**Hand-over note: visit to a farm-machinery hire firm**

The firm wants a crop-spraying quadcopter for its fleet, and we expect to sell 1,000 a year through it and others like it. Its customers are farmers who hire for a day or two. They drop things, land badly and hose everything down afterwards.

What they need:

- 20 L (20 kg) of spray per flight, emptied within 8 minutes and on one battery.
- A swath of at least 5 m from 2 m above the crop, with ordinary 110° flat-fan tips in bayonet caps.
- Thrust of at least 1.5 times take-off weight, for gusts.
- At most 25 kg with battery and no liquid, so that two people can lift it.
- It takes off from a 2 × 2 m pad and travels in 900 × 900 × 650 mm of pick-up bed. One person gets it ready for the road without tools, with nothing left over to lose.
- 60 mm of clearance under the belly. It survives a 3 g landing with a full tank, and a 100 N knock on anything that sticks out.
- It follows the ground and senses obstacles ahead and behind. It logs the litres sprayed, because hire is billed on them.
- One pull by hand cuts all drive power.
- Dust, rain, farm chemicals, 0 to 40 °C. The depot changes broken parts with hand tools.

It must take the firm's present packs: 12 cells, 44.4 V, 22 Ah, 6 kg, 156 wide × 225 long × 86 mm high, on two 5 mm runners 128 mm apart. Each runner has a 2.5 mm tooth near the grip end. The power socket is in the opposite end.

Works cost should stay under €3,500 without the battery.

We machine, weld, cut and bend sheet, and assemble in house. Our regular suppliers cast, forge, extrude, spin, laminate, print, mould plastics and rubber, wind coils, make springs and harnesses, and coat.

## Design

**Lifting 41 kg from a two-metre pad**

I budget 15 kg for the aircraft and 6 kg for the pack. With 20 kg of liquid that makes 41 kg, or 402 N, about 101 N per rotor. Pump and spray gear pull the weight some 16 mm aft, and first masses tend to grow, so I size a rear rotor for 107 N in hover.

Propeller size decides the flight time. A 796 mm disc has 0.498 m² of area, and 101 N through it takes 0.93 kW in ideal air. At 65 % for the propeller and 85 % for motor and controller, four rotors draw 6.7 kW, or 150 A. The pack then lasts 22 Ah / 150 A = 8.8 minutes at full weight. Discs of 600 mm would need a third more: 200 A and 6.6 minutes at full weight. The load gets lighter as it sprays, but turns, the way out and back and a reserve have to come out of the same charge, so I take the larger disc. With 1,250 mm between opposite rotors, neighbours stand 884 mm apart, 88 mm remains between discs, and the blades cover 1,680 mm each way.

Full thrust is 180 N per rotor, which I estimate at 4,000 rpm and 7.6 N·m. Hover at 107 N needs about 4.5 N·m. The bought stator and magnet set gives 5.2 N·m rated and 7.6 peak at 110 rpm/V, directly and without a gearbox. Its base and bell are die-cast in A380, and we turn the bearing seats. Two 6901 bearings carry a 12 mm shaft, and a wave washer preloads them.

The blades pivot freely on their bolts, so they can swing back when they hit something and can be laid along the arm. At full speed each pulls with about 2,500 N. The nylon doesn't carry that to the bolt alone. A 2 mm stainless plate with a brass liner is moulded into the root, and across its eye the stress is 2,500 / (14 × 2) = 89 MPa. Carbon-filled blades would be stiffer, but blades are what hirers break most, so the cost aim settles on glass-filled nylon.

**Getting it into a pick-up**

At 1,680 mm the arms must come off or fold. Arms that come off leave parts to lose and open plugs to soil. Folding down fails too: the nozzles hang 295 mm below the arm, and a fold 300 mm from the centre would swing them into the tank. So all four arms fold sideways by 134°, in the same sense. With the blades laid along the arms I get about 720 × 740 mm in plan. The height stays 571 mm.

At the fold, full thrust gives 180 N × 325 mm = 58.5 N·m. A latch beside the hinge would leave play that grows with wear. Instead each half of the hinge carries half of a 3° cone, and a hand-turned sleeve on M42 × 2 wedges the two together, with 3 mm of travel in hand for wear. After about five turns it slides back along the tube and stays there. A 6 mm shoulder screw is the pivot. The folded arm snaps into a polyurethane fork on its own inner half.

The outer arm is a carbon tube, 36 × 33 mm. Even the full 58.5 N·m gives 43 MPa on its 1,346 mm³. It weighs 88 g, where aluminium of that size would weigh about 150. The inner arm takes many screws, so it is an octagonal 6063 extrusion, 34 mm across flats, with four ribs inside to tap into. At the outer root bolt it sees 180 N × 503 mm = 90.5 N·m, about 65 MPa if I count only the 2 mm wall, less the two screw holes.

**A body that can be hosed down**

Two carbon plates on pillars would be light, but they leave the electronics open and cost more per piece. I choose one moulded tub in PA6-GF30 with four deep arm sockets, a 2 mm aluminium deck and an ABS canopy on a rubber gasket. At 1,000 a year the tool pays, and the cost aim supports it. Nylon creeps under a bolt, so M5 screws clamp each arm through aluminium spacers, from the deck and from below. A rubber bung seals the leads at each arm's inner end.

**Liquid, battery and legs**

A pack on top of the canopy would reach 555 + 91 = 646 mm, which leaves 4 mm for its cradle. It goes between body and tank instead, 15 mm ahead of centre against the pump's weight. It slides in from the front over two ramps, its teeth drop into windows in a folded aluminium tray, and two straps hold it. The tray hangs from the body, so the pack doesn't load the tank.

The tank is rotation-moulded HDPE, because its hollows suit that process and the tool is cheap at this volume. Distances between its inserts scatter by up to 1.5 mm, so brackets and pump have 5.5 mm holes for M4 screws. Neck and outlet are separate HDPE mouldings, hot-plate welded on. The filler is in the tail, behind the pack and outside the discs.

Four 110-02 tips pass 0.8 L/min each at 3 bar, 3.2 in all, from a 5 L/min diaphragm pump. They hang in pairs under the rear rotors. Each pair is turned to its angle by hand and locked with set screws. Each nozzle is then turned in its eye until its fan lies square across the flight, and its inlet fitting clamps it there. Shut-off valve, strainer, flow meter and level probe are bought.

The legs are 20 × 2 mm tubes splayed by 21°. A 3 g landing puts 1,207 / 4 = 302 N on each foot, 147 mm outside the socket's end: 44.5 N·m, or 96 MPa. The tank is clamped between the legs, and each skid ties the two legs on its side together. Sockets and clamps are die-cast, and the tees are moulded.

**Leads, building and repair**

Each arm has two power leads and a signal lead inside it, coiled beyond the fold for slack, up to a 100 A controller in a cast case that the propeller cools. Four rotors at 90 A make 360 A. The battery's plug, the isolating plug and the board bear 400 A for 30 s. An isolating plug on a front leg cuts everything. Pump, flight electronics and 12 V supply have separate fuses. Hoses are tied under the rear arms, also with slack at the fold.

Inner arms go into the body first, then outer arms with motors, deck and electronics, legs, tray, the dressed tank, skids, spray gear, propellers and canopy. Blades, legs, skids and controllers come off with hand tools. Arm leads unplug through a window in the deck.

**Check**

A safe blade shank is missed: the model that follows doesn't yet have the stronger one called for below, nor the cross-pins that the nozzle stems need. The pilot's motor stop is still to be tested, and mass and cost are still to be added up. All of these hold up its release.

- 20 L: not shown yet. The layout has about 20.5 L fillable, but a tank moulded 1 % small each way loses 0.6 L. The mould must allow for that; to be confirmed by filling.
- Emptying: 20 / 3.2 = 6.3 minutes calculated; to be tested, since the pump's 5 L/min is its open flow. On one battery: to be tested, with 8.8 minutes calculated at full weight.
- Swath: to be tested. The yokes stand at −10° and 66°. Fans in line with them would cover about 5.9 m from 2 m, and the two sides would differ: at 66° the left pair would put half the liquid on (5.7 + 0.3) × cos 66° = 2.4 m. So each nozzle is turned in its eye, drip valve outboard, until its fan lies square across. One fan's 5.7 m, 0.88 between the rotors, and 0.14 and 0.06 out to the end nozzles make 6.8 m.
- Thrust: 720 / 402 = 1.8 calculated; to be tested on a stand.
- Mass: not shown yet, as 21 kg is a budget. The pieces may add up to a kilogram or so more, still under 25; that sum has to be done before release.
- Pad: met, 1,680 mm of 2,000. Travel size: met at the yoke angles drawn, about 720 × 740 × 571 mm in 900 × 900 × 650, with nothing removed. Without tools: drawn so, since the yokes spray and travel at the same angles, but not shown yet. With the yokes square across, one pair would hit the tank as its arm folds. At 66° its nearer nozzle ends up 184 mm from the middle and its cap reaches 14 mm inward, which leaves 184 − 14 − 162 = 8 mm to the tank's side; the first moulded tank has to show that gap. Each degree that the pair stands off can take 146 × sin 68° × π / 180 = 2.4 mm of it, so the stem needs a cross-pin to fix its angle, which isn't in the model yet.
- Belly: met unloaded, 70 mm against 60. With the foam cushions squashed down to the tees 67 mm remain, less what a full tank sags; to be measured.
- Landing and knocks: to be tested. The legs reach 96 MPa, and a nozzle stem 93 MPa under 100 N at its tips. A knock on one nozzle also twists the stem with 100 N × 146 mm = 14.6 N·m, which may turn the pair in its set screws; the cross-pin must be sized to hold it.
- Ground and obstacle sensing: three bought radars; to be tested. Litres: flow meter fitted, but nothing yet shows that its count is logged; we must order the flight controller with that function.
- Isolation: met, with one pull of that plug. The battery's own plug is the only other way, and there is no switch. While the rotors turn, a hand gets to either plug only under or between the blades, so the pilot's transmitter has a guarded stop for all four motors, and we order the flight controller with a radio channel for it; that stop is to be tested.
- Weather, chemicals and depot repair: to be tested.
- Present packs: 156 mm goes into the tray's 162, with 15 mm above. Where teeth and socket sit, and whether the packs give 360 A, we still have to ask the firm.
- Cost: not costed; parts and labour have to be added up against €3,500 before release. Moulded body, glass-filled blades and rotation-moulded tank serve it.

The weak spot I accept is the rear rotors, which work harder than the front ones. The blade shank, at an estimated 29 MPa in glass-filled nylon at full thrust, I can't accept as it is: if it breaks, a blade flies off and 41 kg comes down. It must be thickened, or moulded in carbon-filled nylon, until moist blades at 40 °C safely outlast a service life that we have still to set, at some cost in weight or price. A thicker shank must also still swing back over the hub's screw heads. That shank goes on the spin rig first.

design.py (build123d, millimetres) builds the pieces and their assembly, and ends with product, the parts list, where each made piece names the folder of its shop programs. Its other words: bodies: what moves as one, the first standing still; joins: how the copies of a body hold; joints: a tree, each at 0 in the pose drawn; stops: copies that meet at the end of a range; cables: drawn only; order: each copy with the way it comes from, and how far; show: about six seconds of the product at work; carries: the load of its use; yearly: how many are made in a year; spec: the ratings, loads, sizes and flows of such a product; drives: what moves each axis; tools: tool points with their payload; balances: it walks, flies, swims or balances. Part 1 of 5:

FILE: design.py
"""Crop-spraying quadcopter: 20 L tank, four folding arms, four nozzles. The nose looks toward -y."""
import math
from functools import cache

from build123d import *


# ---- Layout. Sizes "along the arm" count from the centre; heights on arms and body count from the arms' axis.
DIAGONAL = 1250
ROTOR_R = DIAGONAL / 2
ARM_Z = 474
ARM_ANGLES = (225, 315, 45, 135)
ARM_NAMES = ("front left", "front right", "rear right", "rear left")
ARM_HANDS = (1, -1, 1, -1)  # 1: the rotor turns anticlockwise from above
HUB_ANGLES = (-19, 29, -19, 5)  # from +x
BLADE_LAGS = ((0, -3), (5, -3), (2, 7), (4, -5))  # each blade, off its hub's line
DRAFT, CORE_DRAFT, DIE_DRAFT = 1, 0.6, 2
GATE_FLAT = 0.3  # the depth of the flat on a round rim where its gate is cut off
CLEAR = {3: 3.4, 4: 4.5, 5: 5.5, 6: 6.2}  # clearance holes
PITCH = {2.5: 0.45, 3: 0.5, 4: 0.7, 5: 0.8, 6: 1}
PILOT = 2.4  # for 2.9 thread-forming screws
CLINCH_HOLE = 4.2  # for M3 self-clinching nuts

# ---- Body, deck and canopy
BODY_SIDE = [(55, -162), (128, -89), (116, -25), (116, 25), (128, 89), (55, 162)]
BODY_TOP, BODY_KNEE, BODY_BOTTOM = 28, -22, -30
BODY_WALL, BODY_BEVEL, RIB = 3, 7, 2.4
WELL_R, WALL_R, RIB_R, SEAT_R = 2, 1.5, 0.8, 1  # inside corners of mouldings: the body's well, where walls meet, at ribs and bosses, and round a piece that is seated
BODY_FACE = 153.5  # along the arm
NOSE_TEETH, NOSE_TOOTH_STEP = 13, 7.5
TUNNEL_START, TUNNEL_HALF, TUNNEL_HOLE = 60, 21.5, 27
TUNNEL_FLOOR, ARM_BUNG_T, ARM_BUNG_SQUEEZE = 63, 3, 0.5  # each arm's end presses a rubber bung onto its socket's floor
POWER_LEAD, SIGNAL_LEAD, MAIN_LEAD_D, PHASE_LEAD_D = (5.2, 5.5, 2), (2.4, 0, -5), 10, 4  # diameter, and y and z in the arm
ARM_BOLTS, ARM_SLEEVE_D, ARM_BOSS_D, DECK_LIFT = (82, 122), 8, 14, 0.3  # the deck stands on spacers, this far above the body's bosses
LEG_BOLT_X, LEG_BOLT_Y = 12, 27
BOARD_SIZE, BOARD_T, BOARD_Z, BOARD_HOLES = 96, 3.2, -20, 42
SOCKET_R, SOCKET_PIN_Y, SOCKET_PIN_HOLE, LEAD_HOLE = 36, 5.5, 4.8, 7.5  # XT90
BATTERY_PADS = {-1: (-8, -4), 1: (-23, -26)}  # plus and minus
PUMP_HEADER, MODULE_HEADER, HUB_HEADER = (-27, 27), (24, -30), (19, -8)
DECK_Z, DECK_T, DECK_INSET = 24, 2, 4
DECK_WINDOWS = [(0, 0, 100, 92, 22), (0, -144, 44, 16, 6), (0, 128, 44, 24, 6)]  # place, size, corner; a hand reaches the board's plugs through the first
FLOOR_GROMMET, REAR_GROMMET_Z = (0, -112), 2
GROMMETS = {"Floor grommet": (12, 8, 16), "Nose grommet": (12, 8, 16), "Rear grommet": (20, 15, 25)}  # hole, bore, flange
DRAINS, DRAIN_D = [(0, -140), (0, -40), (0, 140)], 3
GLANDS, GLAND_D, GLAND_H = {-1: (-95, -18), 1: (-95, 18)}, 16, 25  # plus and minus, M16 x 1.5
GASKET_T, GASKET_W, GASKET_SQUEEZE = 2, 3.5, 0.4
CANOPY_Z = BODY_TOP + GASKET_T - GASKET_SQUEEZE
CANOPY_WALL, CANOPY_SKIRT, CANOPY_BEVEL, CANOPY_R = 2, 37, 22, 1
CREST_Y, DOME_Z, DOME_ACROSS, DOME_ALONG = -10, 74, 346, 440  # radii across and along
SPINE_Z, SPINE_HALF, SPINE_ALONG = 81, 47, 365
FACET = [(117, -14, 55), (84, 100, 51), (128, 89, 37)]  # the flat at each rear corner
SCOOP, SCOOP_RISE = [(58, 62), (84, 58), (74, 104), (58, 116)], 3
CANOPY_SCREWS = [(62, -133, 50.5), (110, -58, 50.5), (110, 56, 42), (60, 133, 42)]  # x, y, height of the seat
CAMERA_W, CAMERA_H, CAMERA_D, CAMERA_Z, CAMERA_WALL = 90, 29, 31, 11, 2
CAMERA_LAMP_X, CAMERA_LAMP_D, CAMERA_LENS_D, CAMERA_SCREW_X = 31, 18, 14, 16
CAMERA_PAD = (50, 1.2)  # on its top: wide, high
AERIAL_Z, AERIAL_LEAN, AERIAL_L = 4, 27, 108

# ---- Arms
INNER_AF, INNER_WALL, INNER_START, INNER_END = 34, 2, TUNNEL_FLOOR + ARM_BUNG_T - ARM_BUNG_SQUEEZE, 290
SEAT_AF = INNER_AF + 0.4  # what takes the extrusion, which is supplied within 0.3
LAND_W, LAND_T, SIDE_LAND_T = 8, 8, 6  # four ribs inside the extrusion take its screws
SOCKET_AF = 40
COLLAR_D, COLLAR_L, SPIGOT_AF, SPIGOT_L = 56, 16, 38.3, 12
HINGE_X, HINGE_Y, FOLD = 300, -24, 134
HINGE_MOUTH, HINGE_FACE, NOSE_END, SHANK_END = -64, 8, 34, 68  # from the pin
HINGE_SCREWS = (-50, -22)
EAR_R, EAR_IN, EAR_OUT, EAR_ROOT_R, KNUCKLE_R = 8, 17, 23.2, 2, 7.5
EAR_WEB_ANGLE = 45  # a web runs back from each ear and spreads its pull along the socket
KNUCKLE_ROOT, CABLE_WAY_D = -11, 30
PIN_D, PIN_PLAY, PIN_L = 6, 0.03, 50  # ISO 7379 shoulder screw in reamed holes; its nut seats on the shoulder and doesn't load the ears
EAR_WASHER = (12, 6.4, 1.6)  # ISO 7089 M6, one on each ear: with them the fork is 0.2 shorter than the shoulder
LUG_Y, LUG_HALF, LUG_SCREW_Z = 29, 16, 10.5
THREAD_D, THREAD_PITCH, THREAD_NECK, THREAD_START, THREAD_END, THREAD_RAMP = 42, 2, 36, 37, 50, 2.5  # M42x2
NOSE_D, NOSE_KNEE, NOSE_TAPER, SHANK_D = 46.4, 9, 3, 39.2
SLEEVE_D, SLEEVE_START, SLEEVE_SHOULDER, SLEEVE_END, SLEEVE_TIP_D, SLEEVE_COLLAR = 52.5, 12, 56, 78, 45, 6
SLEEVE_RIBS, SLEEVE_TRAVEL = 24, 76
WEDGE, TAKE_UP = 0.04, 3  # the sleeve's cone is drawn this tight, and can go this much further: 0.3 on the diameter
SLEEVE_THREAD, SLEEVE_THREAD_END = THREAD_START + 4, THREAD_END + 5  # neither thread runs onto the other's end
O_RING, O_RING_GROOVE, O_RING_X = 2, (39.5, 2.6), 74.8  # it rides in the sleeve, and keeps it where it is left on the tube
TUBE_D, TUBE_BORE, TUBE_START, TUBE_END = 36, 33, 314, 663
TUBE_SEAT_D = TUBE_D + 0.1  # with room for the glue
DOWEL_D, DOWEL_L, HINGE_DOWEL_X, HINGE_DOWEL_ANGLE, SADDLE_DOWEL_X = 4, 6, 26, 45, -20  # they key the tube to its hinge and the motor to the tube
CLIP_X, CLIP_Y, CLIP_W, CLIP_LUG, CLIP_GAP = 229, -41, 14, 7, 10.5
CLIP_R, CLIP_PRONG, CLIP_STEM, CLIP_WRAP = SHANK_D / 2, 8, 13, 10.5  # the prongs reach this far past the middle of what they hold
CLIP_TAPER = 3  # their outside is set this far toward the stem, so they are thick at the root and thin at the tip
CLIP_SWING = 180 - FOLD
CLIP_BACK = (-93, -68)  # how far it turns back until its prongs bear on the body: toward a long side, and toward nose or tail
CLIP_REACH = (HINGE_X - CLIP_X) * math.sin(math.radians(FOLD)) + (HINGE_Y - CLIP_Y) * math.cos(math.radians(FOLD)) - HINGE_Y
MAST_X, MAST_Y, MAST_D, MAST_L, MAST_BASE_AF, MAST_EAR = 179, -12, 12, 57, SOCKET_AF + 0.4, 6
MAST_FOOT = MAST_BASE_AF / 2
MAST_BASE_ENDS = (BODY_FACE + COLLAR_L + 0.3 - MAST_X, CLIP_X - CLIP_W / 2 - MAST_X)  # from the mast; collar and clip base keep it from sliding
MAST_SOCKET_TOP, MAST_SCREWS, MAST_SCREW_Y = 42, (1, 31), 25.5
GPS_D, GPS_H = 58, 13

# ---- Motor pods
MOTOR_D, BASE_Z, BASE_FLOOR, BASE_RIM = 94, 22, 3, 32
BEARING_BORE, BEARING_D, BEARING_W, BEARING_Z = 12, 24, 6, (26, 50)  # ball bearing 6901
BEARING_PRESS, BEARING_SLIDE = 0.01, 0.02  # the upper outer ring is tight; the lower one slides
PRELOAD_WASHER = (19.6, 23.6, 0.25, 1.2)  # under the lower outer ring: bore, outside, strip, fitted height; 2.2 high when free
TOWER_D, TOWER_TOP, TOWER_LIP_D = 34, 58, 20.6
STATOR_D, STATOR_Z, STATOR_H, STATOR_SLOTS, COIL_END = 84, 34, 20, 36, 4
MAGNETS, MAGNET_BORE, RING_BORE, RING_Z, RING_TOP = 40, 85, 90, 33, 57.5
RING_GROOVE = (40, 2.4, 0.6)  # turned round the can: height, wide, deep
BELL_FOOT, BELL_RIM, BELL_TOP, BELL_FLAT_D, BELL_WALL = 54.5, 62, 69, 52, 2.4  # the crown falls away under the hub, clear of the blade bolts' tips
VENTS, VENT_W, VENT_TOP = 6, 30, 60.2
SHAFT_END, SHAFT_HEAD_D, SHAFT_HEAD_H, SHAFT_HEAD_PLAY, SHAFT_PRESS = 22.5, 16, 3, 0.06, 0.04
CIRCLIP_GROOVE_D, CIRCLIP_GROOVE_W = 11.5, 1.1  # DIN 471, 12 x 1
HUB_T, HUB_D, HUB_W, HUB_SCREW = 7, 40, 22, (9, 12.5)
PIVOT_R, BLADE_ROOT_T, BLADE_ROOT_D, WASHER_T, BUSH_D = 32, 12, 35, 1, 8
BLADE_EYE_T, LINER_D, LINER_BORE, LINER_PRESS, LINER_CHAMFER = 11.5, 14, 8.1, 0.04, 0.25  # the eye is moulded round a root plate and its brass liner, which runs on the bush
TANG_T, TANG_D, TANG_KNEE, TANG_L, TANG_TIP = 2, 28, 18, 35, 9  # the root plate: thick, wide, where it starts to taper and ends along the shank, across its end
TANG_KEYS, TANG_KEY_D = [(11, 8.5), (18.5, 6)], 5  # holes on both sides of its middle, that the nylon fills
TANG_PIN_X, TANG_PIN_D = 13, 4  # the mould's pin that clocks the plate leaves a hole in the underside
WAVE_GAP = 0.6  # under the blade, for a wave washer that is 1.08 high when free
BUSH_L = BLADE_ROOT_T + 2 * WASHER_T + WAVE_GAP
BLADE_Z = BELL_TOP + HUB_T + WAVE_GAP + WASHER_T + BLADE_ROOT_T / 2
LINK_Z, LINK_T, LINK_W, LINK_WAIST, LINK_HOLE_X = BELL_TOP + HUB_T + BUSH_L, 3, 24, 14, 9
LINK_SCREW_Y = 9.4
# radius, leading edge, trailing edge, thickness, pitch angle, camber, rise
BLADE_ROWS = [(28, 13, -13, 10.8, 0, 0, 0), (36, 18, -18, 10.9, 0, 0, 0), (48, 18, -20, 9.2, 0.5, 0, 0), (58, 18, -23, 7.2, 2.5, 0.1, 0), (70, 18, -26, 6.4, 9, 0.7, 0), (87, 19, -30, 5.4, 18, 2.4, 0), (100, 21, -33.5, 5.3, 20, 3.1, 0),
              (115, 24, -38, 5.2, 20, 3.6, 0), (148, 28, -41, 4.8, 18, 4.2, 0.5), (200, 23, -33, 4.3, 14.5, 3.4, 1), (255, 18, -28, 3.8, 12, 2.8, 1), (320, 13, -25, 3, 10, 2.2, 1), (370, 7, -23, 2.4, 8.5, 1.6, 1), (398, 1, -18, 1.9, 7.5, 0.8, 1)]
BLADE_SHANK = (48, 87)  # between these radii the full shank runs out into the aerofoil; with the span's rise, which lets its spin lean against the thrust, it bears 21 MPa in hover and 29 MPa at full thrust
# At full thrust a blade pulls with 2500 N: 89 MPa across the root plate's eye and 26 MPa on the liner's bore. The keys leave 12 MPa at the flanks of the nylon eye;
# without them it would bear 39 MPa, and 23 in hover.
BLADE_EDGE, BLADE_SWING = 0.8, (-103, 138)
MOUNT_L, MOUNT_HALF, MOUNT_GAP, MOUNT_SCREW, MOUNT_BOSS_D = 54, 21, 1, (20, 23.5), 10
CAP_SEAT, CAP_FOOT, CAP_FEET = -11, -30, (22, 15.5)
CASE_X, CASE_L, CASE_W, CASE_WALL = 523, 104, 44, 2
CASE_SKIRT, CASE_FLOOR, CASE_RIM, LID_TOP = 11, 21, 34, 42
LID_PANEL, LID_FLANGE = (88, 28, 0.8), (0.7, 1.8)  # long, wide, high; how far it stands out, high
STRAP_AT, STRAP_W, STRAP_SEAT = (46, 23.5), 10, -9
LID_SCREW, LID_SEAT, LID_BOSS = (46, 16), 37, 10  # one in each corner, from above, so that the lid comes off on the arm
LID_CORE = (2.3, 8)  # the cast hole that the tap drill follows: wide, deep
PHASE_PLUG, PHASE_PINS, PHASE_PLUG_X, PHASE_POLE = (14, 28, 9), (10, 25, 6), -6, 8  # its head and its keyed nose: long, wide, high
LEAD_SLOT_X, LEAD_SLOT, CASE_DRAIN = -18, (28, 14), (44, -6)
CASE_SEAL_W, CASE_SEAL_SQUEEZE = 4, 0.4  # round the slot, between tube and tray; squeezed so much from each side
LAMP_D, LAMP_L, LAMP_PLATE, LAMP_SPIGOT, LAMP_SCREW_Z = 40, 18, 3, 12, -6
LAMP_BOARD_D, LAMP_BOARD_T, LAMP_BOARD_HOLE_X, LAMP_PAD_X = 29, 1.6, 10, 1.5

# ---- Landing gear, from the floor
SKID_X, SKID_Z, SKID_D, SKID_WALL, SKID_L = 257, 15, 18, 1.5, 528
CUSHION_D, CUSHION_L, CUSHION_END = 30, 66, 8
LEG_Y, LEG_D, LEG_WALL, LEG_SPLAY = 68, 20, 2, 21
LEG_HEAD, LEG_BOLT_AT = 5, 36  # from the body
LEG_RUN = (ARM_Z + BODY_BOTTOM - SKID_Z) / math.cos(math.radians(LEG_SPLAY))
LEG_TOP_X = SKID_X - LEG_RUN * math.sin(math.radians(LEG_SPLAY))
LEG_SOCKET_D, LEG_SOCKET_L, LEG_BORE, LEG_FLANGE = 27, 48, LEG_D + 0.1, (36, 66, 5)
TEE_L, TEE_H, TEE_WALL, TEE_SCREW, TEE_SEAT, TEE_GAP = 46, 42, 3, (16, 16), 7, 0.5
CLAMP_L, CLAMP_TAB, CLAMP_TAB_W, CLAMP_SCREWS, CLAMP_SCREW_X, CLAMP_EAR = 42, 5, 29, (16, 29), 17.5, 6

# ---- Tank, from the floor
TANK_WALL, TANK_R, POCKET_R, RIM_R = 2.6, 10, 6, 7
TANK_TOP, LEDGE_Z, LEDGE_X, LEDGE_HALF, LEDGE_INSERT_X = 295, 215, 125, 23, 141
# height, half width, front, rear, front corner, rear corner
TANK_ROWS = [(TANK_TOP, 134, 200, 196, 203, 200), (228, 162, 212, 196, 219, 216), (200, 162, 212, 196, 219, 216), (140, 161, 144, 186, 171, 206), (94, 158, 90, 164, 131, 188), (70, 70, 58, 70, 80, 92)]
CORNER = (0.6, 0.8)  # the way the corner faces look
SCALLOP_R, SCALLOP_RIM_R = 22, 9  # round each leg
BAY_HALF, BAY_FRONT, BAY_FLOOR, BAY_PAD, BAY_NOTCH_Y, BAY_GROOVE = 97, -112, 281, (20, 71), -140, 13
BAY_CORNER_R, BAY_FLOOR_R, BAY_RIM_R = 9, 5, 7.5
CROSS_GROOVE, SHOULDER_GROOVE = (-18, 40, 6), (87, 45, 3)  # across the bay's floor, and forward beside each pad: place, radius, depth
RUNNER = (29, 55, -70, 64, 15)  # the two grooves in the bay's floor: from and to in x and y, depth
NOSE_STEP, NOSE_STEP_DEPTH = [(54, 295), (58, 272), (78, 254)], 3.5  # the edge, in x and z, of the sunk corner on each side of the radar
CORNER_PANEL = (122, 46, 284, 240, 4)  # sunk in each front corner face: middle in x, wide, top, bottom, deep at the bottom
TAIL = (106, 97, 304, 272, 332)  # half width, front, rear, underside, top
TAIL_CORNER_Y, TAIL_BLEND_R = 242, 4.5
FILLER_Y, FILLER_D, FILLER_PITCH, FILLER_H, FILLER_BORE, FILLER_FLANGE_D = 248, 56, 2, 26, 48, 72  # M56x2
FILLER_SPIGOT, FILLER_THREAD_L, FILLER_LIP, FILLER_LIP_D = (54, 5), 16, 3, 44  # the strainer hangs on a lip this far down the neck
VALVE_RECESS = (38, 30, 122)  # outlet and valve lie in it, above the belly and between its two cheeks: half width, front, top
OUTLET_Z, OUTLET_H, OUTLET_HUB_D, OUTLET_FLANGE_D = 92, 12, 22, 30
OUTLET_SPIGOT, OUTLET_BORE = (20, 19), 9  # the spigot draws through a hole in its underside, from the belly's lowest place
FLANGE_T, CAP_WALL, CAP_SKIRT, RUN_OUT = 4, 3, 17, 3
CAP_SEAL_T, SEAL_SQUEEZE, CAP_SEAL = 4, 0.2, (54, 46)  # it is squeezed by a fifth
PORT_D, PORT_PITCH = 13.16, 1.337  # G1/4
BUFFER_Y, BUFFER_CHANNEL_Y, BUFFER_D, BUFFER_H = -156, -180, 15, 8
BUNG_D = 12
PROBE_AT, PROBE_L, PROBE_BOSS = (82, 158), 230, (28, 18, 9)  # it hangs from the tail's top; its boss: flange, spigot, high
INSERT_L, TANK_KNURL_D, TANK_INSERT_L, TANK_INSERT_THREAD = 8, 7, 11, 9.5
TANK_PIN_D, TANK_PIN_L = TANK_KNURL_D - 0.4, TANK_INSERT_L + 1.5  # the moulded pocket: 0.4 under the insert's knurl, and deeper than the insert, with room for the melt
TANK_CLEAR = 5.5  # for the M4 screws of brackets and pump: the distance between two of the tank's inserts scatters by 1.5
TERRAIN_SLOT = 6  # for the same reason the terrain radar hangs by two slots
PUMP_WASHER = (12, 4.3, 1)  # ISO 7093 M4, over each hole in the pump's foot
LIQUID_Y = 15  # the middle of 20 L
RADAR_Z, RADAR_SCREW, RADAR_PLATE_W, RADAR_NECK = 264, (34, 23), 80, 14
RADAR_BACK, RADAR_CASE_SCREW_Z = (80, 66), 14
RADAR_LOBE_X, RADAR_LOBE_Z, RADAR_LOBE_R, RADAR_NOTCH = 27, (221, 297), 8, 7  # the lower two lobes are screwed to the tank
RADAR_PLATE_Y = -TANK_ROWS[1][2]
RECESS_Z, RECESS_HALF, RECESS_END, TERRAIN_W, TERRAIN_SCREW = 205, 42, -148, 66, (26, -172)
SHEET, BEND_R = 2, 2

# ---- Battery: it hangs under the middle of the body, a little forward to balance pump and nozzles
BATTERY, BATTERY_Y, BATTERY_RUNNER, BATTERY_RUNNER_X = (156, 225, 86), -15, 5, 64
BATTERY_TOOTH = (10, 12, 2.5, 12)  # under each runner: wide, long, deep, and how far behind the pack's front
BATTERY_SOCKET, BELT_Y, BELT_W = (12, 57), (-62, 50), 25  # the socket is on the pack's rear, out of its way, and above the filler
TRAY_Z, TRAY_W, TRAY_Y, TRAY_SIDE = 336, 162, (-120, 90), 14
TRAY_HANGER, TRAY_BACK_W, TRAY_FLANGE = 66, 110, 22  # the walls that it hangs by: each side's and the rear one's width, and their flanges'
TRAY_SCREWS, TRAY_DRIVER_D, TRAY_WINDOW = [(68, -22), (68, 22), (25, 112)], 9, (40, 54)  # the window is the plug's
TRAY_RAMP = (22, 13, 30)  # each ramp in front: wide, long, angle

# ---- Pump, sensors and main plug
PUMP_Y, PUMP_SCREW, PUMP_PLATE, PUMP_DROP = 250, 30, (100, 210, 300), 124
REAR_RADAR_Z, METER_AT, METER_EAR, HOSE_TEE_X, TEE_LUG = TAIL[3] - 42, (32, TAIL[3] - 101), 17, -32, 11
PLUG_AT = 80  # down the leg
RADAR_LEAD_D, LEG_TIE_AT = 2.4, 280  # the terrain radar's lead is tied to both right legs, this far down them

# ---- Nozzles
NOZZLE_FLANGE, NOZZLE_SOCKET_L, NOZZLE_LUG = (56, 40, 4), 58, (16, 12)
STEM_D, STEM_WALL, STEM_BORE, STEM_TOP, YOKE_Z = 14, 2.5, 14.1, -32, -188
YOKE_HALF, YOKE_DROP, YOKE_W, YOKE_H, YOKE_WALL = 146, 43, 19, 16, 2.5
YOKE_ANGLES = {2: -10, 3: 66}  # by arm, from +x; each is turned by hand and locked by two set screws, and isn't listed as a joint
NOZZLE_ANGLES = {2: 0, 3: 180}  # by arm, from +x: where the anti-drip valves look, outboard, so that every fan lies square across the flight
YOKE_SOCKET_D, YOKE_SOCKET_L, YOKE_BOLT_AT, YOKE_EYE_D, YOKE_EYE_FLOOR = 20, 38, 14, 21, 4
HOSE_D, SUCTION_D, HOSE_TIE_X = 8, 12, 462
ARM_TIE_X = 204  # the right hose is tied under its inner arm too, so that it can't hang below the tank's belly


# ---- Shapes that many pieces share
def tan(degrees):
    return math.tan(math.radians(degrees))


def creases(part, inside, least=30):
    """The sharp edges of a solid, at which its faces turn by so many degrees or more: its inside corners, or its outside ones."""
    sides = {}
    for face in part.faces():
        for edge in face.edges():
            sides.setdefault(edge, []).append(face.normal_at(edge @ 0.5))
    return [edge for edge, (a, *b) in sides.items() if b and a.get_angle(b[0]) > least and (a.cross(b[0]).dot(edge % 0.5) < 0) == inside]


def both_sides(points):
    """The points, and their twins across x = 0."""
    return [*points, *((-p[0], *p[1:]) for p in reversed(points))]


def corners(x, y):
    return [(-x, -y), (x, -y), (x, y), (-x, y)]


def octagon(af):
    return [(af / 2 / math.cos(math.pi / 8) * math.cos(a), af / 2 / math.cos(math.pi / 8) * math.sin(a)) for a in (math.pi / 8 + k * math.pi / 4 for k in range(8))]


def inset(points, by):
    """An anticlockwise outline with each side moved inward."""
    ways = [(Vector(b) - Vector(a)).normalized() for a, b in zip(points, points[1:] + points[:1])]
    inward = [Vector(-w.Y, w.X) for w in ways]
    return [tuple(Vector(p) + (a + b) * (by / (1 + a.dot(b))))[:2] for p, a, b in zip(points, inward[-1:] + inward, inward)]


def level(z):
    return Plane.XY.offset(z)


def outline(points, plane=Plane.XY, r=0):
    with BuildSketch(plane) as sketch:
        Polygon(*points, align=None)
        if r:
            fillet(sketch.vertices(), r)
    return sketch.sketch


def oblong(w, h, r=0, plane=Plane.XY, at=(0, 0)):
    return outline([(at[0] + x, at[1] + y) for x, y in corners(w / 2, h / 2)], plane, r)


def drafted(sketch, plane, length, angle):
    """A sketch on that plane, extruded, that narrows on its way by this angle."""
    with BuildPart() as prism:
        extrude(sketch, length, dir=plane.z_dir)
        draft([face for face in prism.faces() if abs(face.normal_at().dot(plane.z_dir)) < 0.5], plane, angle if length > 0 else -angle)
    return prism.part


def slab(w, h, z0, z1, at=(0, 0), r=0, draft=DRAFT, plane=Plane.XY):
    """A block, w x h at z0, that narrows toward z1 by its draft."""
    return drafted(oblong(w, h, r, plane.offset(z0), at), plane.offset(z0), z1 - z0, draft)


def octagon_core(af, x0, x1, r=0):
    """A core along x that widens from af at x0 toward its mouth."""
    return drafted(outline(octagon(af), Plane.YZ.offset(x0), r), Plane.YZ.offset(x0), x1 - x0, -CORE_DRAFT)


def peg(d, z0, z1, at=(0, 0), draft=DRAFT, plane=Plane.XY):
    """A round boss or pin, d across at z0, that narrows toward z1 by its draft."""
    foot = Plane(plane.from_local_coords((*at, z0)), x_dir=plane.x_dir, z_dir=plane.z_dir * (z1 - z0))
    return Solid.make_cone(d / 2, d / 2 - abs(z1 - z0) * tan(draft), abs(z1 - z0), foot) if draft else Solid.make_cylinder(d / 2, abs(z1 - z0), foot)


def rod(d, z0, z1, at=(0, 0), plane=Plane.XY):
    return peg(d, z0, z1, at, 0, plane)


def pilot(z0, z1, at):
    """A cored hole for a 2.9 thread-forming screw, which enters at z0."""
    return peg(PILOT + 0.1, z0, z1, at, CORE_DRAFT)


def brick(x0, x1, y0, y1, z0, z1):
    return Solid.make_box(x1 - x0, y1 - y0, z1 - z0, Plane((x0, y0, z0)))


def minor(d, pitch):
    """The bore that a metric inside thread is cut in."""
    return round(d - 1.075 * pitch, 2)


def hole(at, along, d, depth, tap=0, thread=0):
    """A jig-drilled hole; with tap, d is left to the thread's size."""
    entry = {"at": list(Vector(at)), "along": list(Vector(along)), "d": round(tap - PITCH[tap], 1) if tap else d, "depth": depth}
    return entry | ({"tap": tap, "tap_depth": thread or depth} if tap else {})


def reamed(at, along, d, depth):
    return hole(at, along, round(d - 0.2, 1), depth) | {"ream": d}


def bores(holes):
    """What those holes take away, with the drill's point; threads at their major diameter."""
    cutters = []
    for h in holes:
        axis = Plane(h["at"], z_dir=h["along"])
        cutters += [rod(h.get("ream", h["d"]), -1, h["depth"], plane=axis), Solid.make_cone(h["d"] / 2, 0, 0.3 * h["d"], axis.offset(h["depth"]))]
        cutters += [rod(h["tap"], -1, h["tap_depth"], plane=axis)] if "tap" in h else []
    return cutters


BODY_PLAN = both_sides(BODY_SIDE)
ON_ARMS = [Rot(0, 0, a) for a in ARM_ANGLES]
BODY_TURN = Rot(0, 0, 45)  # the body is built with its four slides along x and y
ALONG_Y = Plane(origin=(0, 0, 0), x_dir=(0, 0, 1), z_dir=(0, 1, 0))  # sketches in z, x
LEG_BOLTS = [(sx * (round(LEG_TOP_X) + x), sy * (LEG_Y + y)) for sx, sy in corners(1, 1) for x, y in corners(LEG_BOLT_X, LEG_BOLT_Y)]
TRAY_BOLTS = both_sides(TRAY_SCREWS)
DECK_BOLTS = [tuple((turn * Pos(r, 0)).position)[:2] for turn in ON_ARMS for r in ARM_BOLTS]


# ---- Body
def wall_lean(z):
    return (BODY_TOP - z) * tan(DRAFT)


def body_shell(steps):
    """The body's outline, drawn in by so much at each height."""
    with BuildPart() as shell:
        for (z0, by0), (z1, by1) in zip(steps, steps[1:]):
            add(drafted(outline(inset(BODY_PLAN, by0), level(z0)), level(z0), z1 - z0, math.degrees(math.atan2(by1 - by0, z1 - z0))))
    return shell.part


def arm_socket(past=1):
    """The room for an inner arm and its collar's spigot, along x."""
    step = BODY_FACE - SPIGOT_L - 0.5
    with BuildPart() as room:
        add([octagon_core(SEAT_AF, TUNNEL_FLOOR, step, SEAT_R), octagon_core(SPIGOT_AF, step, BODY_FACE + past)])
        add(peg(TUNNEL_HOLE, TUNNEL_FLOOR, TUNNEL_START - 1, plane=Plane.YZ))
        add(brick(TUNNEL_FLOOR, step, -ARM_BOSS_D / 2 + 0.5, ARM_BOSS_D / 2 - 0.5, -INNER_AF, -INNER_AF / 2), mode=Mode.SUBTRACT)  # a pad without draft, that the arm is bolted down on
    return room.part


TUNNEL_FLAT, WELL_FLOOR = TUNNEL_HALF * tan(22.5), BODY_BOTTOM + BODY_WALL


def arm_tunnel():
    """The housing round one socket."""
    floor, middle, length = WELL_FLOOR - 1, (TUNNEL_START + BODY_FACE + 4) / 2, BODY_FACE + 4 - TUNNEL_START
    with BuildPart() as tunnel:
        extrude(outline(both_sides([(TUNNEL_HALF + 0.7, floor), (TUNNEL_HALF, TUNNEL_FLAT), (TUNNEL_FLAT, TUNNEL_HALF)]), Plane.YZ), BODY_FACE + 4)
        add(slab(length + 1, 60, floor, BODY_TOP, (middle, 0)), mode=Mode.INTERSECT)
    return tunnel.part


def tunnel_pockets():
    """The ribbed hollows under the four sockets, less the bosses of arm bolts and leg sockets."""
    half, ends = TUNNEL_HALF - 2, (TUNNEL_START + 2, *ARM_BOLTS, BODY_FACE - 3)
    with BuildPart() as under:
        add([slab(b - a - RIB, 2 * half, BODY_BOTTOM, 0, ((a + b) / 2, 0)) for a, b in zip(ends, ends[1:])])
        extrude(outline(octagon(2 * TUNNEL_HALF - 0.4), Plane.YZ, SEAT_R + BODY_WALL), BODY_FACE, mode=Mode.SUBTRACT)
        fillet(under.edges().filter_by(Axis.X).group_by(Axis.Z)[-1], RIB_R)
        fillet([edge for edge in under.edges() if edge.bounding_box().size.X < 1 and edge.center().Z > BODY_BOTTOM + 1], RIB / 4)
    with BuildPart() as pockets:
        add([turn * under.part for turn in ON_ARMS])
        add([peg(ARM_BOSS_D + 0.7, -10, BODY_BOTTOM, at) for at in DECK_BOLTS] + [peg(10.5, -10, BODY_BOTTOM, at) for at in LEG_BOLTS], mode=Mode.SUBTRACT)
    return pockets.part


BOARD_BOSSES = [tuple((BODY_TURN * Pos(at)).position)[:2] for at in corners(BOARD_HOLES, BOARD_HOLES)]
NOSE_Y, WAIST_X = BODY_SIDE[0][1], BODY_SIDE[2][0]
BODY_HOLES = [
    *(hole((x, NOSE_Y, CAMERA_Z), (0, 1, 0), d, BODY_WALL + 2) for x, d in ((-CAMERA_SCREW_X, 3.2), (0, GROMMETS["Nose grommet"][0]), (CAMERA_SCREW_X, 3.2))),
    *(hole((*at, BODY_BOTTOM), (0, 0, 1), DRAIN_D, BODY_WALL + 1) for at in DRAINS),
    *(hole((*at, BODY_BOTTOM), (0, 0, 1), GLAND_D + 0.5, BODY_WALL + 1) for at in GLANDS.values()),
    hole((*FLOOR_GROMMET, BODY_BOTTOM), (0, 0, 1), GROMMETS["Floor grommet"][0], BODY_WALL + 1),
    hole((0, -NOSE_Y, REAR_GROMMET_Z), (0, -1, 0), GROMMETS["Rear grommet"][0], BODY_WALL + 2),
    hole((WAIST_X, 0, AERIAL_Z), (-1, 0, 0), 6.5, BODY_WALL + 2),
]


def body_ribs():
    """The floor's ribs and bosses, and those on the sockets that end just under the deck."""
    foot, chord, rib_top, deck = WELL_FLOOR - 1, 76, -8, DECK_Z - DECK_LIFT
    with BuildPart() as ribs:
        for s in (-1, 1):
            add([slab(2 * chord - 50, RIB, foot, rib_top, (0, s * chord)), slab(RIB, 2 * chord - 50, foot, rib_top, (s * chord, 0))])
            add([slab(RIB, 90, foot, rib_top, (x, s * (chord + 45))) for x in (-25, 25)] + [slab(44, RIB, foot, rib_top, (s * (chord + 22), 0))])
        add([peg(10, foot, BODY_BOTTOM + INSERT_L + 3.5, at) for at in LEG_BOLTS + TRAY_BOLTS if abs(at[1]) < LEG_Y or at in TRAY_BOLTS])
        add([peg(7, foot, BOARD_Z, at) for at in BOARD_BOSSES])
        add([turn * slab(RIB + 0.4, 2 * TUNNEL_HALF - 1, TUNNEL_FLAT, deck, (r, 0)) for turn in ON_ARMS for r in ARM_BOLTS])
        add([turn * peg(ARM_SLEEVE_D + 5, TUNNEL_HALF - 1, deck, (r, 0)) for turn in ON_ARMS for r in ARM_BOLTS])
    return ribs.part


def body_room():
    """The room inside the body; its corners are rounded, those at ribs and bosses less than those between walls."""
    tunnels = [turn * arm_tunnel() for turn in ON_ARMS]
    with BuildPart() as well:
        add(body_shell([(WELL_FLOOR, BODY_BEVEL + 1.5), (BODY_KNEE + 1, BODY_WALL + wall_lean(BODY_KNEE)), (BODY_TOP, BODY_WALL)]))
        fillet([edge for edge in well.edges() if edge.center().Z < BODY_TOP - 1], WELL_R)
    with BuildPart() as ribbed:
        add(well.part)
        add(tunnels, mode=Mode.SUBTRACT)
        add(body_ribs(), mode=Mode.SUBTRACT)
        fillet(ribbed.edges(Select.NEW), RIB_R)
    with BuildPart() as room:
        add(well.part)
        add(tunnels, mode=Mode.SUBTRACT)
        fillet(room.edges(Select.NEW), WALL_R)
        add(ribbed.part, mode=Mode.INTERSECT)
    return room.part


@cache
def make_body(drilled=True):
    with BuildPart() as tub:
        add(body_shell([(BODY_BOTTOM, BODY_BEVEL), (BODY_KNEE, wall_lean(BODY_KNEE)), (BODY_TOP, 0)]))
        add(body_room(), mode=Mode.SUBTRACT)
        add([turn * slab(12, 2 * TUNNEL_HALF, BODY_KNEE + 0.5, BODY_BOTTOM, (BODY_FACE - 7.5, 0)) for turn in ON_ARMS])
        add([slab(4, 6, BODY_KNEE - 0.5, BODY_BOTTOM + 1, ((k - NOSE_TEETH // 2) * NOSE_TOOTH_STEP, NOSE_Y + 4.8)) for k in range(NOSE_TEETH)])
        add(tunnel_pockets(), mode=Mode.SUBTRACT)
        add([turn * arm_socket() for turn in ON_ARMS], mode=Mode.SUBTRACT)
        add([rod(5, BODY_BOTTOM, BODY_BOTTOM + INSERT_L + 1, at) for at in LEG_BOLTS + TRAY_BOLTS], mode=Mode.SUBTRACT)
        add([pilot(BOARD_Z, BOARD_Z - 8, at) for at in BOARD_BOSSES], mode=Mode.SUBTRACT)
        for at in DECK_BOLTS:
            add([peg(ARM_SLEEVE_D + 0.5, BODY_BOTTOM, -14, at, CORE_DRAFT), peg(ARM_SLEEVE_D + 0.5, DECK_Z, 5, at)], mode=Mode.SUBTRACT)
        if drilled:
            add(bores(BODY_HOLES), mode=Mode.SUBTRACT)
    with BuildPart() as body:
        add(BODY_TURN * tub.part)
    return body.part


ARM_LEADS = [(POWER_LEAD[0], s * POWER_LEAD[1], POWER_LEAD[2]) for s in (-1, 1)] + [SIGNAL_LEAD]


@cache
def make_arm_bung():
    """The socket's floor is z = 0, and y is up. Its holes grip the arm's three leads."""
    with BuildPart() as bung:
        add([drafted(outline(octagon(SEAT_AF - 0.2), r=2), Plane.XY, ARM_BUNG_T, DRAFT), peg(TUNNEL_HOLE + 0.5, 0, TUNNEL_START - TUNNEL_FLOOR, draft=6)])
        add([rod(d - 0.2, -2 * ARM_BUNG_T, ARM_BUNG_T, at) for d, *at in ARM_LEADS], mode=Mode.SUBTRACT)
    return bung.part


@cache
def make_deck():
    with BuildPart() as deck:
        with BuildSketch():
            add(outline(inset(BODY_PLAN, DECK_INSET), r=4))
            for x, y, w, h, r in DECK_WINDOWS:
                add(oblong(w, h, r, at=(x, y)), mode=Mode.SUBTRACT)
            with Locations(*DECK_BOLTS):
                Circle(CLEAR[5] / 2, mode=Mode.SUBTRACT)
            with Locations(*(at[:2] for at in both_sides(CANOPY_SCREWS))):
                Circle(CLINCH_HOLE / 2, mode=Mode.SUBTRACT)
        extrude(amount=DECK_T)
    return deck.part


@cache
def make_canopy_gasket():
    with BuildPart() as gasket:
        extrude(outline(BODY_PLAN), GASKET_T)
        extrude(outline(inset(BODY_PLAN, GASKET_W)), GASKET_T, mode=Mode.SUBTRACT)
    return gasket.part


def canopy_dome(wall):
    """The crowned top, curved across and along, lowered by wall."""
    top, half = DOME_Z - wall, 140
    edge = top - (DOME_ACROSS - wall) + math.sqrt((DOME_ACROSS - wall) ** 2 - half**2)
    axis = Axis((0, CREST_Y, DOME_Z - DOME_ALONG), (1, 0, 0))
    with BuildSketch(Plane.XZ.offset(-CREST_Y)) as section:
        with BuildLine():
            ThreePointArc((-half, edge), (0, top), (half, edge))
            Polyline((half, edge), (half, -20), (-half, -20), (-half, edge))
        make_face()
    with BuildPart() as dome:
        revolve(section.sketch.rotate(axis, -30), axis, 60)
    return dome.part


def canopy_skin(wall):
    """The canopy as a solid; with wall, the room inside it."""
    axis = Axis((0, CREST_Y, SPINE_Z - SPINE_ALONG), (1, 0, 0))
    ridge = inset(both_sides([(SPINE_HALF + 14, SPINE_Z - 26), (SPINE_HALF + 2, SPINE_Z - 2), (SPINE_HALF / 2, SPINE_Z)]), wall)
    with BuildSketch(Plane.XZ.offset(-CREST_Y)) as section:
        with BuildLine():
            crown = ThreePointArc(ridge[1], (0, SPINE_Z - wall), ridge[-2])
            Polyline(crown @ 1, ridge[-1], ridge[0], crown @ 0)
        make_face()
        fillet(section.vertices().sort_by(Axis.Y)[-2:], 5 - wall)
    rise = SPINE_Z + 2 - CANOPY_SKIRT
    with BuildPart() as scoop:
        extrude(outline(inset(SCOOP, wall), level(CANOPY_SKIRT)), 30, taper=3)
        add(canopy_dome(wall - SCOOP_RISE), mode=Mode.INTERSECT)
    facet = Plane(FACET[0], z_dir=(Vector(FACET[2]) - Vector(FACET[0])).cross(Vector(FACET[1]) - Vector(FACET[0]))).offset(-wall)
    with BuildPart() as flat:
        add(facet * brick(-150, 150, -150, 150, 0, 40))
        add(brick(SPINE_HALF + 20, 200, -60, 200, 0, 100), mode=Mode.INTERSECT)
    with BuildPart() as skin:
        add(canopy_dome(wall))
        add([flat.part, flat.part.mirror(Plane.YZ)], mode=Mode.SUBTRACT)
        add([scoop.part, scoop.part.mirror(Plane.YZ)])
        revolve(section.sketch.rotate(axis, -32), axis, 64)
        add(body_shell([(CANOPY_Z, wall), (CANOPY_SKIRT - wall / 5, wall + 0.3), (CANOPY_SKIRT + rise, wall * 1.08 + rise * tan(CANOPY_BEVEL))]), mode=Mode.INTERSECT)
    return skin.part


@cache
def make_canopy():
    screws, deck = both_sides(CANOPY_SCREWS), DECK_Z + DECK_T
    with BuildPart() as posts:
        add([peg(8, deck, SPINE_Z, (x, y), -DRAFT * 2) for x, y, _ in screws])
        add([canopy_skin(CANOPY_WALL / 2).fuse(brick(-150, 150, -170, 170, 0, CANOPY_Z))], mode=Mode.INTERSECT)
    with BuildPart() as room:
        add(canopy_skin(CANOPY_WALL))
        fillet([edge for edge in creases(room.part, inside=False) if edge.center().Z > CANOPY_Z + 1], CANOPY_R)
    with BuildPart() as canopy:
        add(canopy_skin(0))
        fillet(creases(canopy.part, inside=True), CANOPY_R)
        add(room.part, mode=Mode.SUBTRACT)
        add(posts.part)
        for x, y, seat in screws:
            add([peg(6.4, seat, SPINE_Z, (x, y), -DRAFT * 2), peg(CLEAR[3], seat, deck, (x, y), -CORE_DRAFT)], mode=Mode.SUBTRACT)
    return canopy.part


CAMERA_HOLES = [hole((x, 0, 0), (0, 0, 1), 0, 9, 3, 7) for x in (-CAMERA_SCREW_X, CAMERA_SCREW_X)]


@cache
def make_camera_housing(drilled=True):
    """Open at the back, on z = 0. It is the head lamps' heat sink."""
    with BuildPart() as housing:
        add(slab(CAMERA_W, CAMERA_H, 0, CAMERA_D, r=12))
        fillet(housing.edges().group_by(Axis.Z)[-1], 2)
        add(slab(CAMERA_PAD[0], 2 * CAMERA_PAD[1], 0, CAMERA_D - 5, (0, CAMERA_H / 2)))
        add(slab(CAMERA_W - 2 * CAMERA_WALL, CAMERA_H - 2 * CAMERA_WALL, 0, CAMERA_D - CAMERA_WALL, r=10), mode=Mode.SUBTRACT)
        for s in (-1, 1):
            add(peg(6.6, CAMERA_D - 1, 0, (s * CAMERA_SCREW_X, 0), CORE_DRAFT))
            add(peg(CAMERA_LAMP_D + 0.1, CAMERA_D - CAMERA_WALL, CAMERA_D, (s * CAMERA_LAMP_X, 0), -DIE_DRAFT), mode=Mode.SUBTRACT)
        add(peg(CAMERA_LENS_D + 0.1, CAMERA_D - CAMERA_WALL, CAMERA_D, draft=-DIE_DRAFT), mode=Mode.SUBTRACT)
        if drilled:
            add(bores(CAMERA_HOLES), mode=Mode.SUBTRACT)
    return housing.part


# ---- Arms
ROUND_THE_ARM = [(0, 1), (1, 0), (-1, 0)]  # the ways, in y and z, from which the hinge's screws go in


def land_hole(x, y, z, tap):
    land = LAND_T if z else SIDE_LAND_T
    return hole((x - INNER_START, y * INNER_AF / 2, z * INNER_AF / 2), (0, -y, -z), 0, land + 3.5, tap, land + 2)


INNER_ARM_HOLES = [
    *(land_hole(r, 0, z, 5) for r in ARM_BOLTS for z in (1, -1)),
    *(land_hole(HINGE_X + x, y, z, 4) for x in HINGE_SCREWS for y, z in ROUND_THE_ARM),
    *(land_hole(CLIP_X, 0, z, 4) for z in (1, -1)),
]


def inner_arm_hollow():
    """The outline of the extrusion's hollow."""
    wall, points = INNER_AF / 2 - INNER_WALL, []
    corner = wall * tan(22.5)
    for k, thick in enumerate((SIDE_LAND_T, LAND_T) * 2):
        quarter = [(wall, -corner), (INNER_AF / 2 - thick, -LAND_W / 2), (INNER_AF / 2 - thick, LAND_W / 2), (wall, corner)]
        points += [tuple(Vector(p).rotate(Axis.Z, 90 * k))[:2] for p in quarter]
    return points


@cache
def make_inner_arm():
    with BuildPart() as arm:
        extrude(outline(octagon(INNER_AF), Plane.YZ), INNER_END - INNER_START)
        extrude(outline(inner_arm_hollow(), Plane.YZ), INNER_END - INNER_START, mode=Mode.SUBTRACT)
        add(bores(INNER_ARM_HOLES), mode=Mode.SUBTRACT)
    return arm.part


@cache
def make_root_collar():
    """The body's face is z = 0, and y is up. The arm lies on the bore's bottom flat, as on its socket's pad; the play is above it."""
    r, wall, lift = COLLAR_D / 2, 2.4, (SEAT_AF - INNER_AF) / 2
    with BuildPart() as collar:
        revolve(outline([(0, COLLAR_L), (0, COLLAR_L - wall), (r - 5, COLLAR_L - wall), (r - wall - 0.3, COLLAR_L - 5), (r - wall, 0), (r, 0), (r - 0.3, COLLAR_L - 4), (r - 4, COLLAR_L)], Plane.XZ), Axis.Z)
        extrude(outline(octagon(SPIGOT_AF - 0.3), level(-SPIGOT_L)), SPIGOT_L + COLLAR_L - 1, taper=-CORE_DRAFT)
        extrude(outline([(x, y + lift) for x, y in octagon(SEAT_AF)]), COLLAR_L, both=True, taper=-CORE_DRAFT, mode=Mode.SUBTRACT)
    return collar.part


def across_arm(x0, x1, half=40):
    """A stretch of the arm whose end faces have draft to either side."""
    with BuildPart() as stretch:
        extrude(oblong(2 * half, x1 - x0, plane=ALONG_Y, at=(0, (x0 + x1) / 2)), half, both=True, taper=DRAFT)
    return stretch.part

def hinge_socket(past=1):
    """The room for the inner arm's end, and the cables' way on."""
    floor = INNER_END - HINGE_X
    with BuildPart() as room:
        add(octagon_core(SEAT_AF, floor, HINGE_MOUTH - past))
        add(peg(CABLE_WAY_D + 2, floor, HINGE_FACE + 1, plane=Plane.YZ))
    return room.part


def nose_r(x):
    """The cone that the two halves of the hinge form together, and that the sleeve wedges shut."""
    return NOSE_D / 2 - (x - NOSE_KNEE) * tan(NOSE_TAPER)


INNER_HINGE_HOLES = [
    reamed((0, HINGE_Y, EAR_OUT), (0, 0, -1), PIN_D, 2 * EAR_OUT + 2),
    *(hole((x, y * (SOCKET_AF / 2 + 0.2), z * (SOCKET_AF / 2 + 0.2)), (0, -y, -z), CLEAR[4], 4) for x in HINGE_SCREWS for y, z in ROUND_THE_ARM),
    *(hole((0, LUG_Y, z), (0, -1, 0), 0, 9, 3, 7.5) for z in (-LUG_SCREW_Z, LUG_SCREW_Z)),
]


@cache
def make_inner_hinge(drilled=True):
    """Along the arm, x = 0 at the pin. It parts on y = 0."""
    half, flat, lean = SOCKET_AF / 2, SOCKET_AF / 2 * tan(22.5), tan(DRAFT)
    roofed = [(0, -half - 0.15), (flat, -half), (half, -flat), (half, flat), (flat, half), (0, half + 0.15), (-flat, half), (-half, flat), (-half, -flat), (-flat, -half)]
    ear_end = HINGE_Y - EAR_R
    with BuildPart() as fork:  # the room between the ears
        add(slab(2 * EAR_IN, 40, -8, ear_end - 1, draft=-DRAFT, plane=ALONG_Y))
        fillet(fork.edges().filter_by(Axis.X).group_by(Axis.Y)[-1], EAR_ROOT_R)
    with BuildPart() as block:
        side = [(LUG_Y, LUG_HALF), (LUG_Y - 12, LUG_HALF + 0.2), (4, EAR_OUT + 0.33), (0, EAR_OUT + 0.4), (ear_end, EAR_OUT - 0.15)]
        extrude(outline([*side, *((y, -z) for y, z in reversed(side))], Plane.YZ), 30, both=True)
        with BuildSketch():
            add(outline([(-EAR_R, HINGE_Y), (EAR_R, HINGE_Y), (HINGE_FACE + 0.3, 0), (HINGE_FACE - 0.3, LUG_Y + 1), (-EAR_R + 2, LUG_Y + 1), (-EAR_R - 3, 0)]))
            with Locations((0, HINGE_Y)):
                Circle(EAR_R - 0.02)
        extrude(amount=30, both=True, mode=Mode.INTERSECT)
        add(fork.part, mode=Mode.SUBTRACT)
    with BuildPart() as webs:  # flush with the ears' inner faces, and with the socket's top and bottom
        add(slab(SOCKET_AF, 80, -flat, ear_end, plane=ALONG_Y))
        add(slab(2 * EAR_IN, 90, -8, ear_end - 1, draft=-DRAFT, plane=ALONG_Y), mode=Mode.SUBTRACT)
        extrude(outline(roofed, Plane.YZ), 40, both=True)
        fillet(webs.edges().filter_by(Axis.X).filter_by_position(Axis.Y, 1 - half, -flat - 1), EAR_ROOT_R)
        tip = Vector(0, HINGE_Y) + Vector(0, 0.3 - EAR_R).rotate(Axis.Z, -EAR_WEB_ANGLE)
        toe = tip.X + (tip.Y + flat) / tan(EAR_WEB_ANGLE)
        extrude(outline([(toe, -flat), (tip.X, tip.Y), (0, HINGE_Y), (0, -flat)]), 30, both=True, mode=Mode.INTERSECT)
    with BuildPart() as nose:
        revolve(outline([(0, 0), (NOSE_END, 0), (NOSE_END, nose_r(NOSE_END)), (NOSE_KNEE, NOSE_D / 2), (0, NOSE_D / 2)]), Axis.X)
        add(brick(0, NOSE_END, 0, 30, -30, 30), mode=Mode.INTERSECT)
        add(across_arm(-10, NOSE_END - 0.2), mode=Mode.INTERSECT)
    with BuildPart() as cradle:
        add(rod(TUBE_SEAT_D, 0, NOSE_END, plane=Plane.YZ))
        extrude(outline([(HINGE_FACE + 0.3 - 20 * lean, -20), (NOSE_END, -20), (NOSE_END, 20), (HINGE_FACE + 0.3 + 20 * lean, 20)]), 20, both=True, mode=Mode.INTERSECT)
    with BuildPart() as hinge:
        extrude(outline(roofed, Plane.YZ.offset(HINGE_MOUTH)), -HINGE_MOUTH - 4)
        add(webs.part)
        add(fork.part & slab(60, 2 * EAR_R + 8, -8, ear_end - 1, (0, 3.4), draft=-DRAFT, plane=ALONG_Y), mode=Mode.SUBTRACT)
        add([block.part, nose.part])
        add([cradle.part, hinge_socket(), slab(13, 9, LUG_Y, LUG_Y - 9.5, draft=2, plane=ALONG_Y)], mode=Mode.SUBTRACT)
        add([peg(2.3, LUG_Y, LUG_Y - 9, (z, 0), plane=ALONG_Y) for z in (-LUG_SCREW_Z, LUG_SCREW_Z)], mode=Mode.SUBTRACT)
        if drilled:
            add(bores(INNER_HINGE_HOLES), mode=Mode.SUBTRACT)
    return hinge.part


def tube_socket(past=1):
    return peg(TUBE_SEAT_D, NOSE_END, SHANK_END + past, draft=-CORE_DRAFT, plane=Plane.YZ)


HINGE_DOWEL_WAYS = [Vector(0, -1, 0).rotate(Axis.X, s * HINGE_DOWEL_ANGLE) for s in (-1, 1)]
OUTER_HINGE_HOLES = [
    reamed((0, HINGE_Y, EAR_IN), (0, 0, -1), PIN_D, 2 * EAR_IN + 2),
    *(reamed(out * nose_r(HINGE_DOWEL_X) + Vector(HINGE_DOWEL_X, 0, 0), -out, DOWEL_D, DOWEL_L + 1) for out in HINGE_DOWEL_WAYS),
]


@cache
def make_outer_hinge(machined=True):
    """In the inner hinge's coordinates. Not machined: the die casting, with stock for the thread. Ramps lead the sleeve over each step."""
    tall, r, stop, stock = 2 * EAR_IN - 0.2, THREAD_D / 2, TUBE_START - HINGE_X - 0.1, 0.4
    thread = [(THREAD_END, r), (THREAD_NECK, r)] if machined else [(THREAD_END - stock * THREAD_RAMP / (r - SHANK_D / 2), r + stock), (THREAD_NECK - 0.6, r + stock)]
    with BuildPart() as knuckle:
        with BuildSketch():
            add(outline([(0, HINGE_Y - KNUCKLE_R + 0.02), (HINGE_FACE + 0.5, HINGE_Y - 1), (HINGE_FACE + 0.9, KNUCKLE_ROOT), (HINGE_FACE - 3, KNUCKLE_ROOT), (0, HINGE_Y + KNUCKLE_R - 0.02)]))
            with Locations((0, HINGE_Y)):
                Circle(KNUCKLE_R)
        extrude(amount=EAR_IN, both=True)
        extrude(oblong(tall, 30, plane=ALONG_Y.offset(HINGE_Y)), KNUCKLE_ROOT - HINGE_Y, both=True, taper=DRAFT, mode=Mode.INTERSECT)
        add([slab(3.2, 20, HINGE_Y - KNUCKLE_R, HINGE_Y, (z, -2.9), plane=ALONG_Y) for z in (-10.5, -3.5, 3.5, 10.5)], mode=Mode.SUBTRACT)
        add([slab(2.6, 20, KNUCKLE_ROOT, HINGE_Y + PIN_D / 2 + 2, (z, -4), plane=ALONG_Y) for z in (-7, 0, 7)], mode=Mode.SUBTRACT)
    with BuildPart() as hinge:
        revolve(outline([(0, 0), (SHANK_END, 0), (SHANK_END, SHANK_D / 2 - 0.4), (SHANK_END - 0.8, SHANK_D / 2), (THREAD_END + THREAD_RAMP, SHANK_D / 2), *thread,
                         (NOSE_END + 0.5, nose_r(NOSE_END + 0.5)), (NOSE_KNEE, NOSE_D / 2), (0, NOSE_D / 2)]), Axis.X)
        extrude(outline([(0, -30), (HINGE_FACE, -30), (HINGE_FACE + 0.35, 0), (NOSE_END - 0.15, 0), (NOSE_END + 0.35, 30), (0, 30)]), 30, both=True, mode=Mode.SUBTRACT)
        add(knuckle.part)
        revolve(outline([(0, 0), (NOSE_END, 0), (NOSE_END, TUBE_SEAT_D / 2), (stop, TUBE_SEAT_D / 2), (stop - 1, CABLE_WAY_D / 2), (0, CABLE_WAY_D / 2)]), Axis.X, mode=Mode.SUBTRACT)
        add(tube_socket(), mode=Mode.SUBTRACT)
        if machined:
            add(bores(OUTER_HINGE_HOLES), mode=Mode.SUBTRACT)
    return hinge.part


@cache
def make_lock_sleeve(machined=True):
    """Along z, from the hinge's pin. Its thread drives its cone over both halves of the hinge, and nothing else stops it."""
    r, major, bore, tip, shoulder = SLEEVE_D / 2, THREAD_D / 2, minor(THREAD_D, THREAD_PITCH) / 2, SLEEVE_TIP_D / 2, SHANK_END + TAKE_UP
    thread = [(major, SLEEVE_THREAD_END)] if machined else [(bore + 0.14, SLEEVE_THREAD + 1)]
    cone = [(nose_r(z) - WEDGE / 2, z) for z in (THREAD_NECK, SLEEVE_START + 2)]
    inside = [(TUBE_D / 2 + 0.3, SLEEVE_END), (TUBE_D / 2 + 0.4, shoulder), (bore - 0.18, shoulder), (bore, SLEEVE_THREAD_END), *thread,
              (major, SLEEVE_THREAD), (major + 0.4, SLEEVE_THREAD - 0.5), *cone, (nose_r(SLEEVE_START) + 1.1, SLEEVE_START)]
    outside = [(r, SLEEVE_START), (r - 0.9, SLEEVE_SHOULDER - 8), (tip + 0.8, SLEEVE_END - SLEEVE_COLLAR - 1), (tip, SLEEVE_END - SLEEVE_COLLAR), (tip - 0.1, SLEEVE_END - 1), (tip - 1.1, SLEEVE_END)]
    with BuildPart() as grip:
        loft([oblong(2.4, w, at=(r - sunk, 0), plane=level(z)) for w, sunk, z in ((3.6, 0.5, SLEEVE_START), (2.8, 1.5, SLEEVE_SHOULDER - 8), (2.4, 3.3, SLEEVE_SHOULDER + 6))], ruled=True)
    with BuildPart() as sleeve:
        revolve(outline(inside + outside, Plane.XZ), Axis.Z)
        with PolarLocations(0, SLEEVE_RIBS):
            add(grip.part)
        if machined:
            add(rod(O_RING_GROOVE[0], O_RING_X - O_RING_GROOVE[1] / 2, O_RING_X + O_RING_GROOVE[1] / 2), mode=Mode.SUBTRACT)
    return sleeve.part


CLIP_BASE_HOLES = [hole((0, CLIP_Y, CLIP_LUG), (0, 0, -1), 4.2, 2 * CLIP_LUG + 1), *(hole((0, 0, z * SOCKET_AF / 2), (0, 0, -z), CLEAR[4], 4) for z in (1, -1))]


@cache
def make_clip_base(drilled=True):
    """A saddle on the inner arm, with a lug for the clip. A tooth on the lug stops the clip where it meets the folded arm."""
    root = -INNER_AF / 2 - 1
    heel, tip = (Vector(x, -CLIP_GAP).rotate(Axis.Z, CLIP_SWING) + Vector(0, CLIP_Y) for x in (2.5, CLIP_W / 2 - 0.5))
    with BuildPart() as lug:
        with BuildSketch():
            add(outline([(CLIP_W / 2 - 0.2, root), (-CLIP_W / 2 + 0.2, root), (-CLIP_W / 2 + 0.6, CLIP_Y), (CLIP_W / 2 - 0.6, CLIP_Y)]))
            with Locations((0, CLIP_Y)):
                Circle(CLIP_W / 2 - 0.62)
            add(outline([(0, CLIP_Y - CLIP_W / 2 + 1), (heel.X, heel.Y), (tip.X, tip.Y), (tip.X, CLIP_Y + 1), (0, CLIP_Y + CLIP_W / 2)]))
        extrude(amount=CLIP_LUG, both=True)
        extrude(oblong(80, 2 * CLIP_LUG, plane=Plane.YZ, at=(CLIP_Y, 0)), CLIP_W, both=True, taper=CORE_DRAFT, mode=Mode.INTERSECT)
        add([slab(30, 8, s * CLIP_W, s * 2.8, (CLIP_Y + 5.5, 0), 1.5, plane=Plane.YZ) for s in (-1, 1)], mode=Mode.SUBTRACT)
        extrude(oblong(12, 6, 2, Plane.YZ, (CLIP_Y + 12, 0)), 4, both=True, taper=-DRAFT, mode=Mode.SUBTRACT)
        add(rod(10, -5, 5, (0, CLIP_Y)))  # the wall round the pivot
    with BuildPart() as base:
        with BuildSketch(Plane.YZ):
            add(outline(octagon(SOCKET_AF)))
            add([outline(octagon(SEAT_AF)), oblong(30, 60, at=(21.5, 0))], mode=Mode.SUBTRACT)
        extrude(amount=CLIP_W / 2 - 0.2, both=True, taper=CORE_DRAFT)
        add(lug.part)
        if drilled:
            add(bores(CLIP_BASE_HOLES), mode=Mode.SUBTRACT)
    return base.part


CLIP_HOLES = [hole((0, 0, CLIP_STEM), (0, 0, -1), 4.2, 2 * CLIP_STEM + 1)]
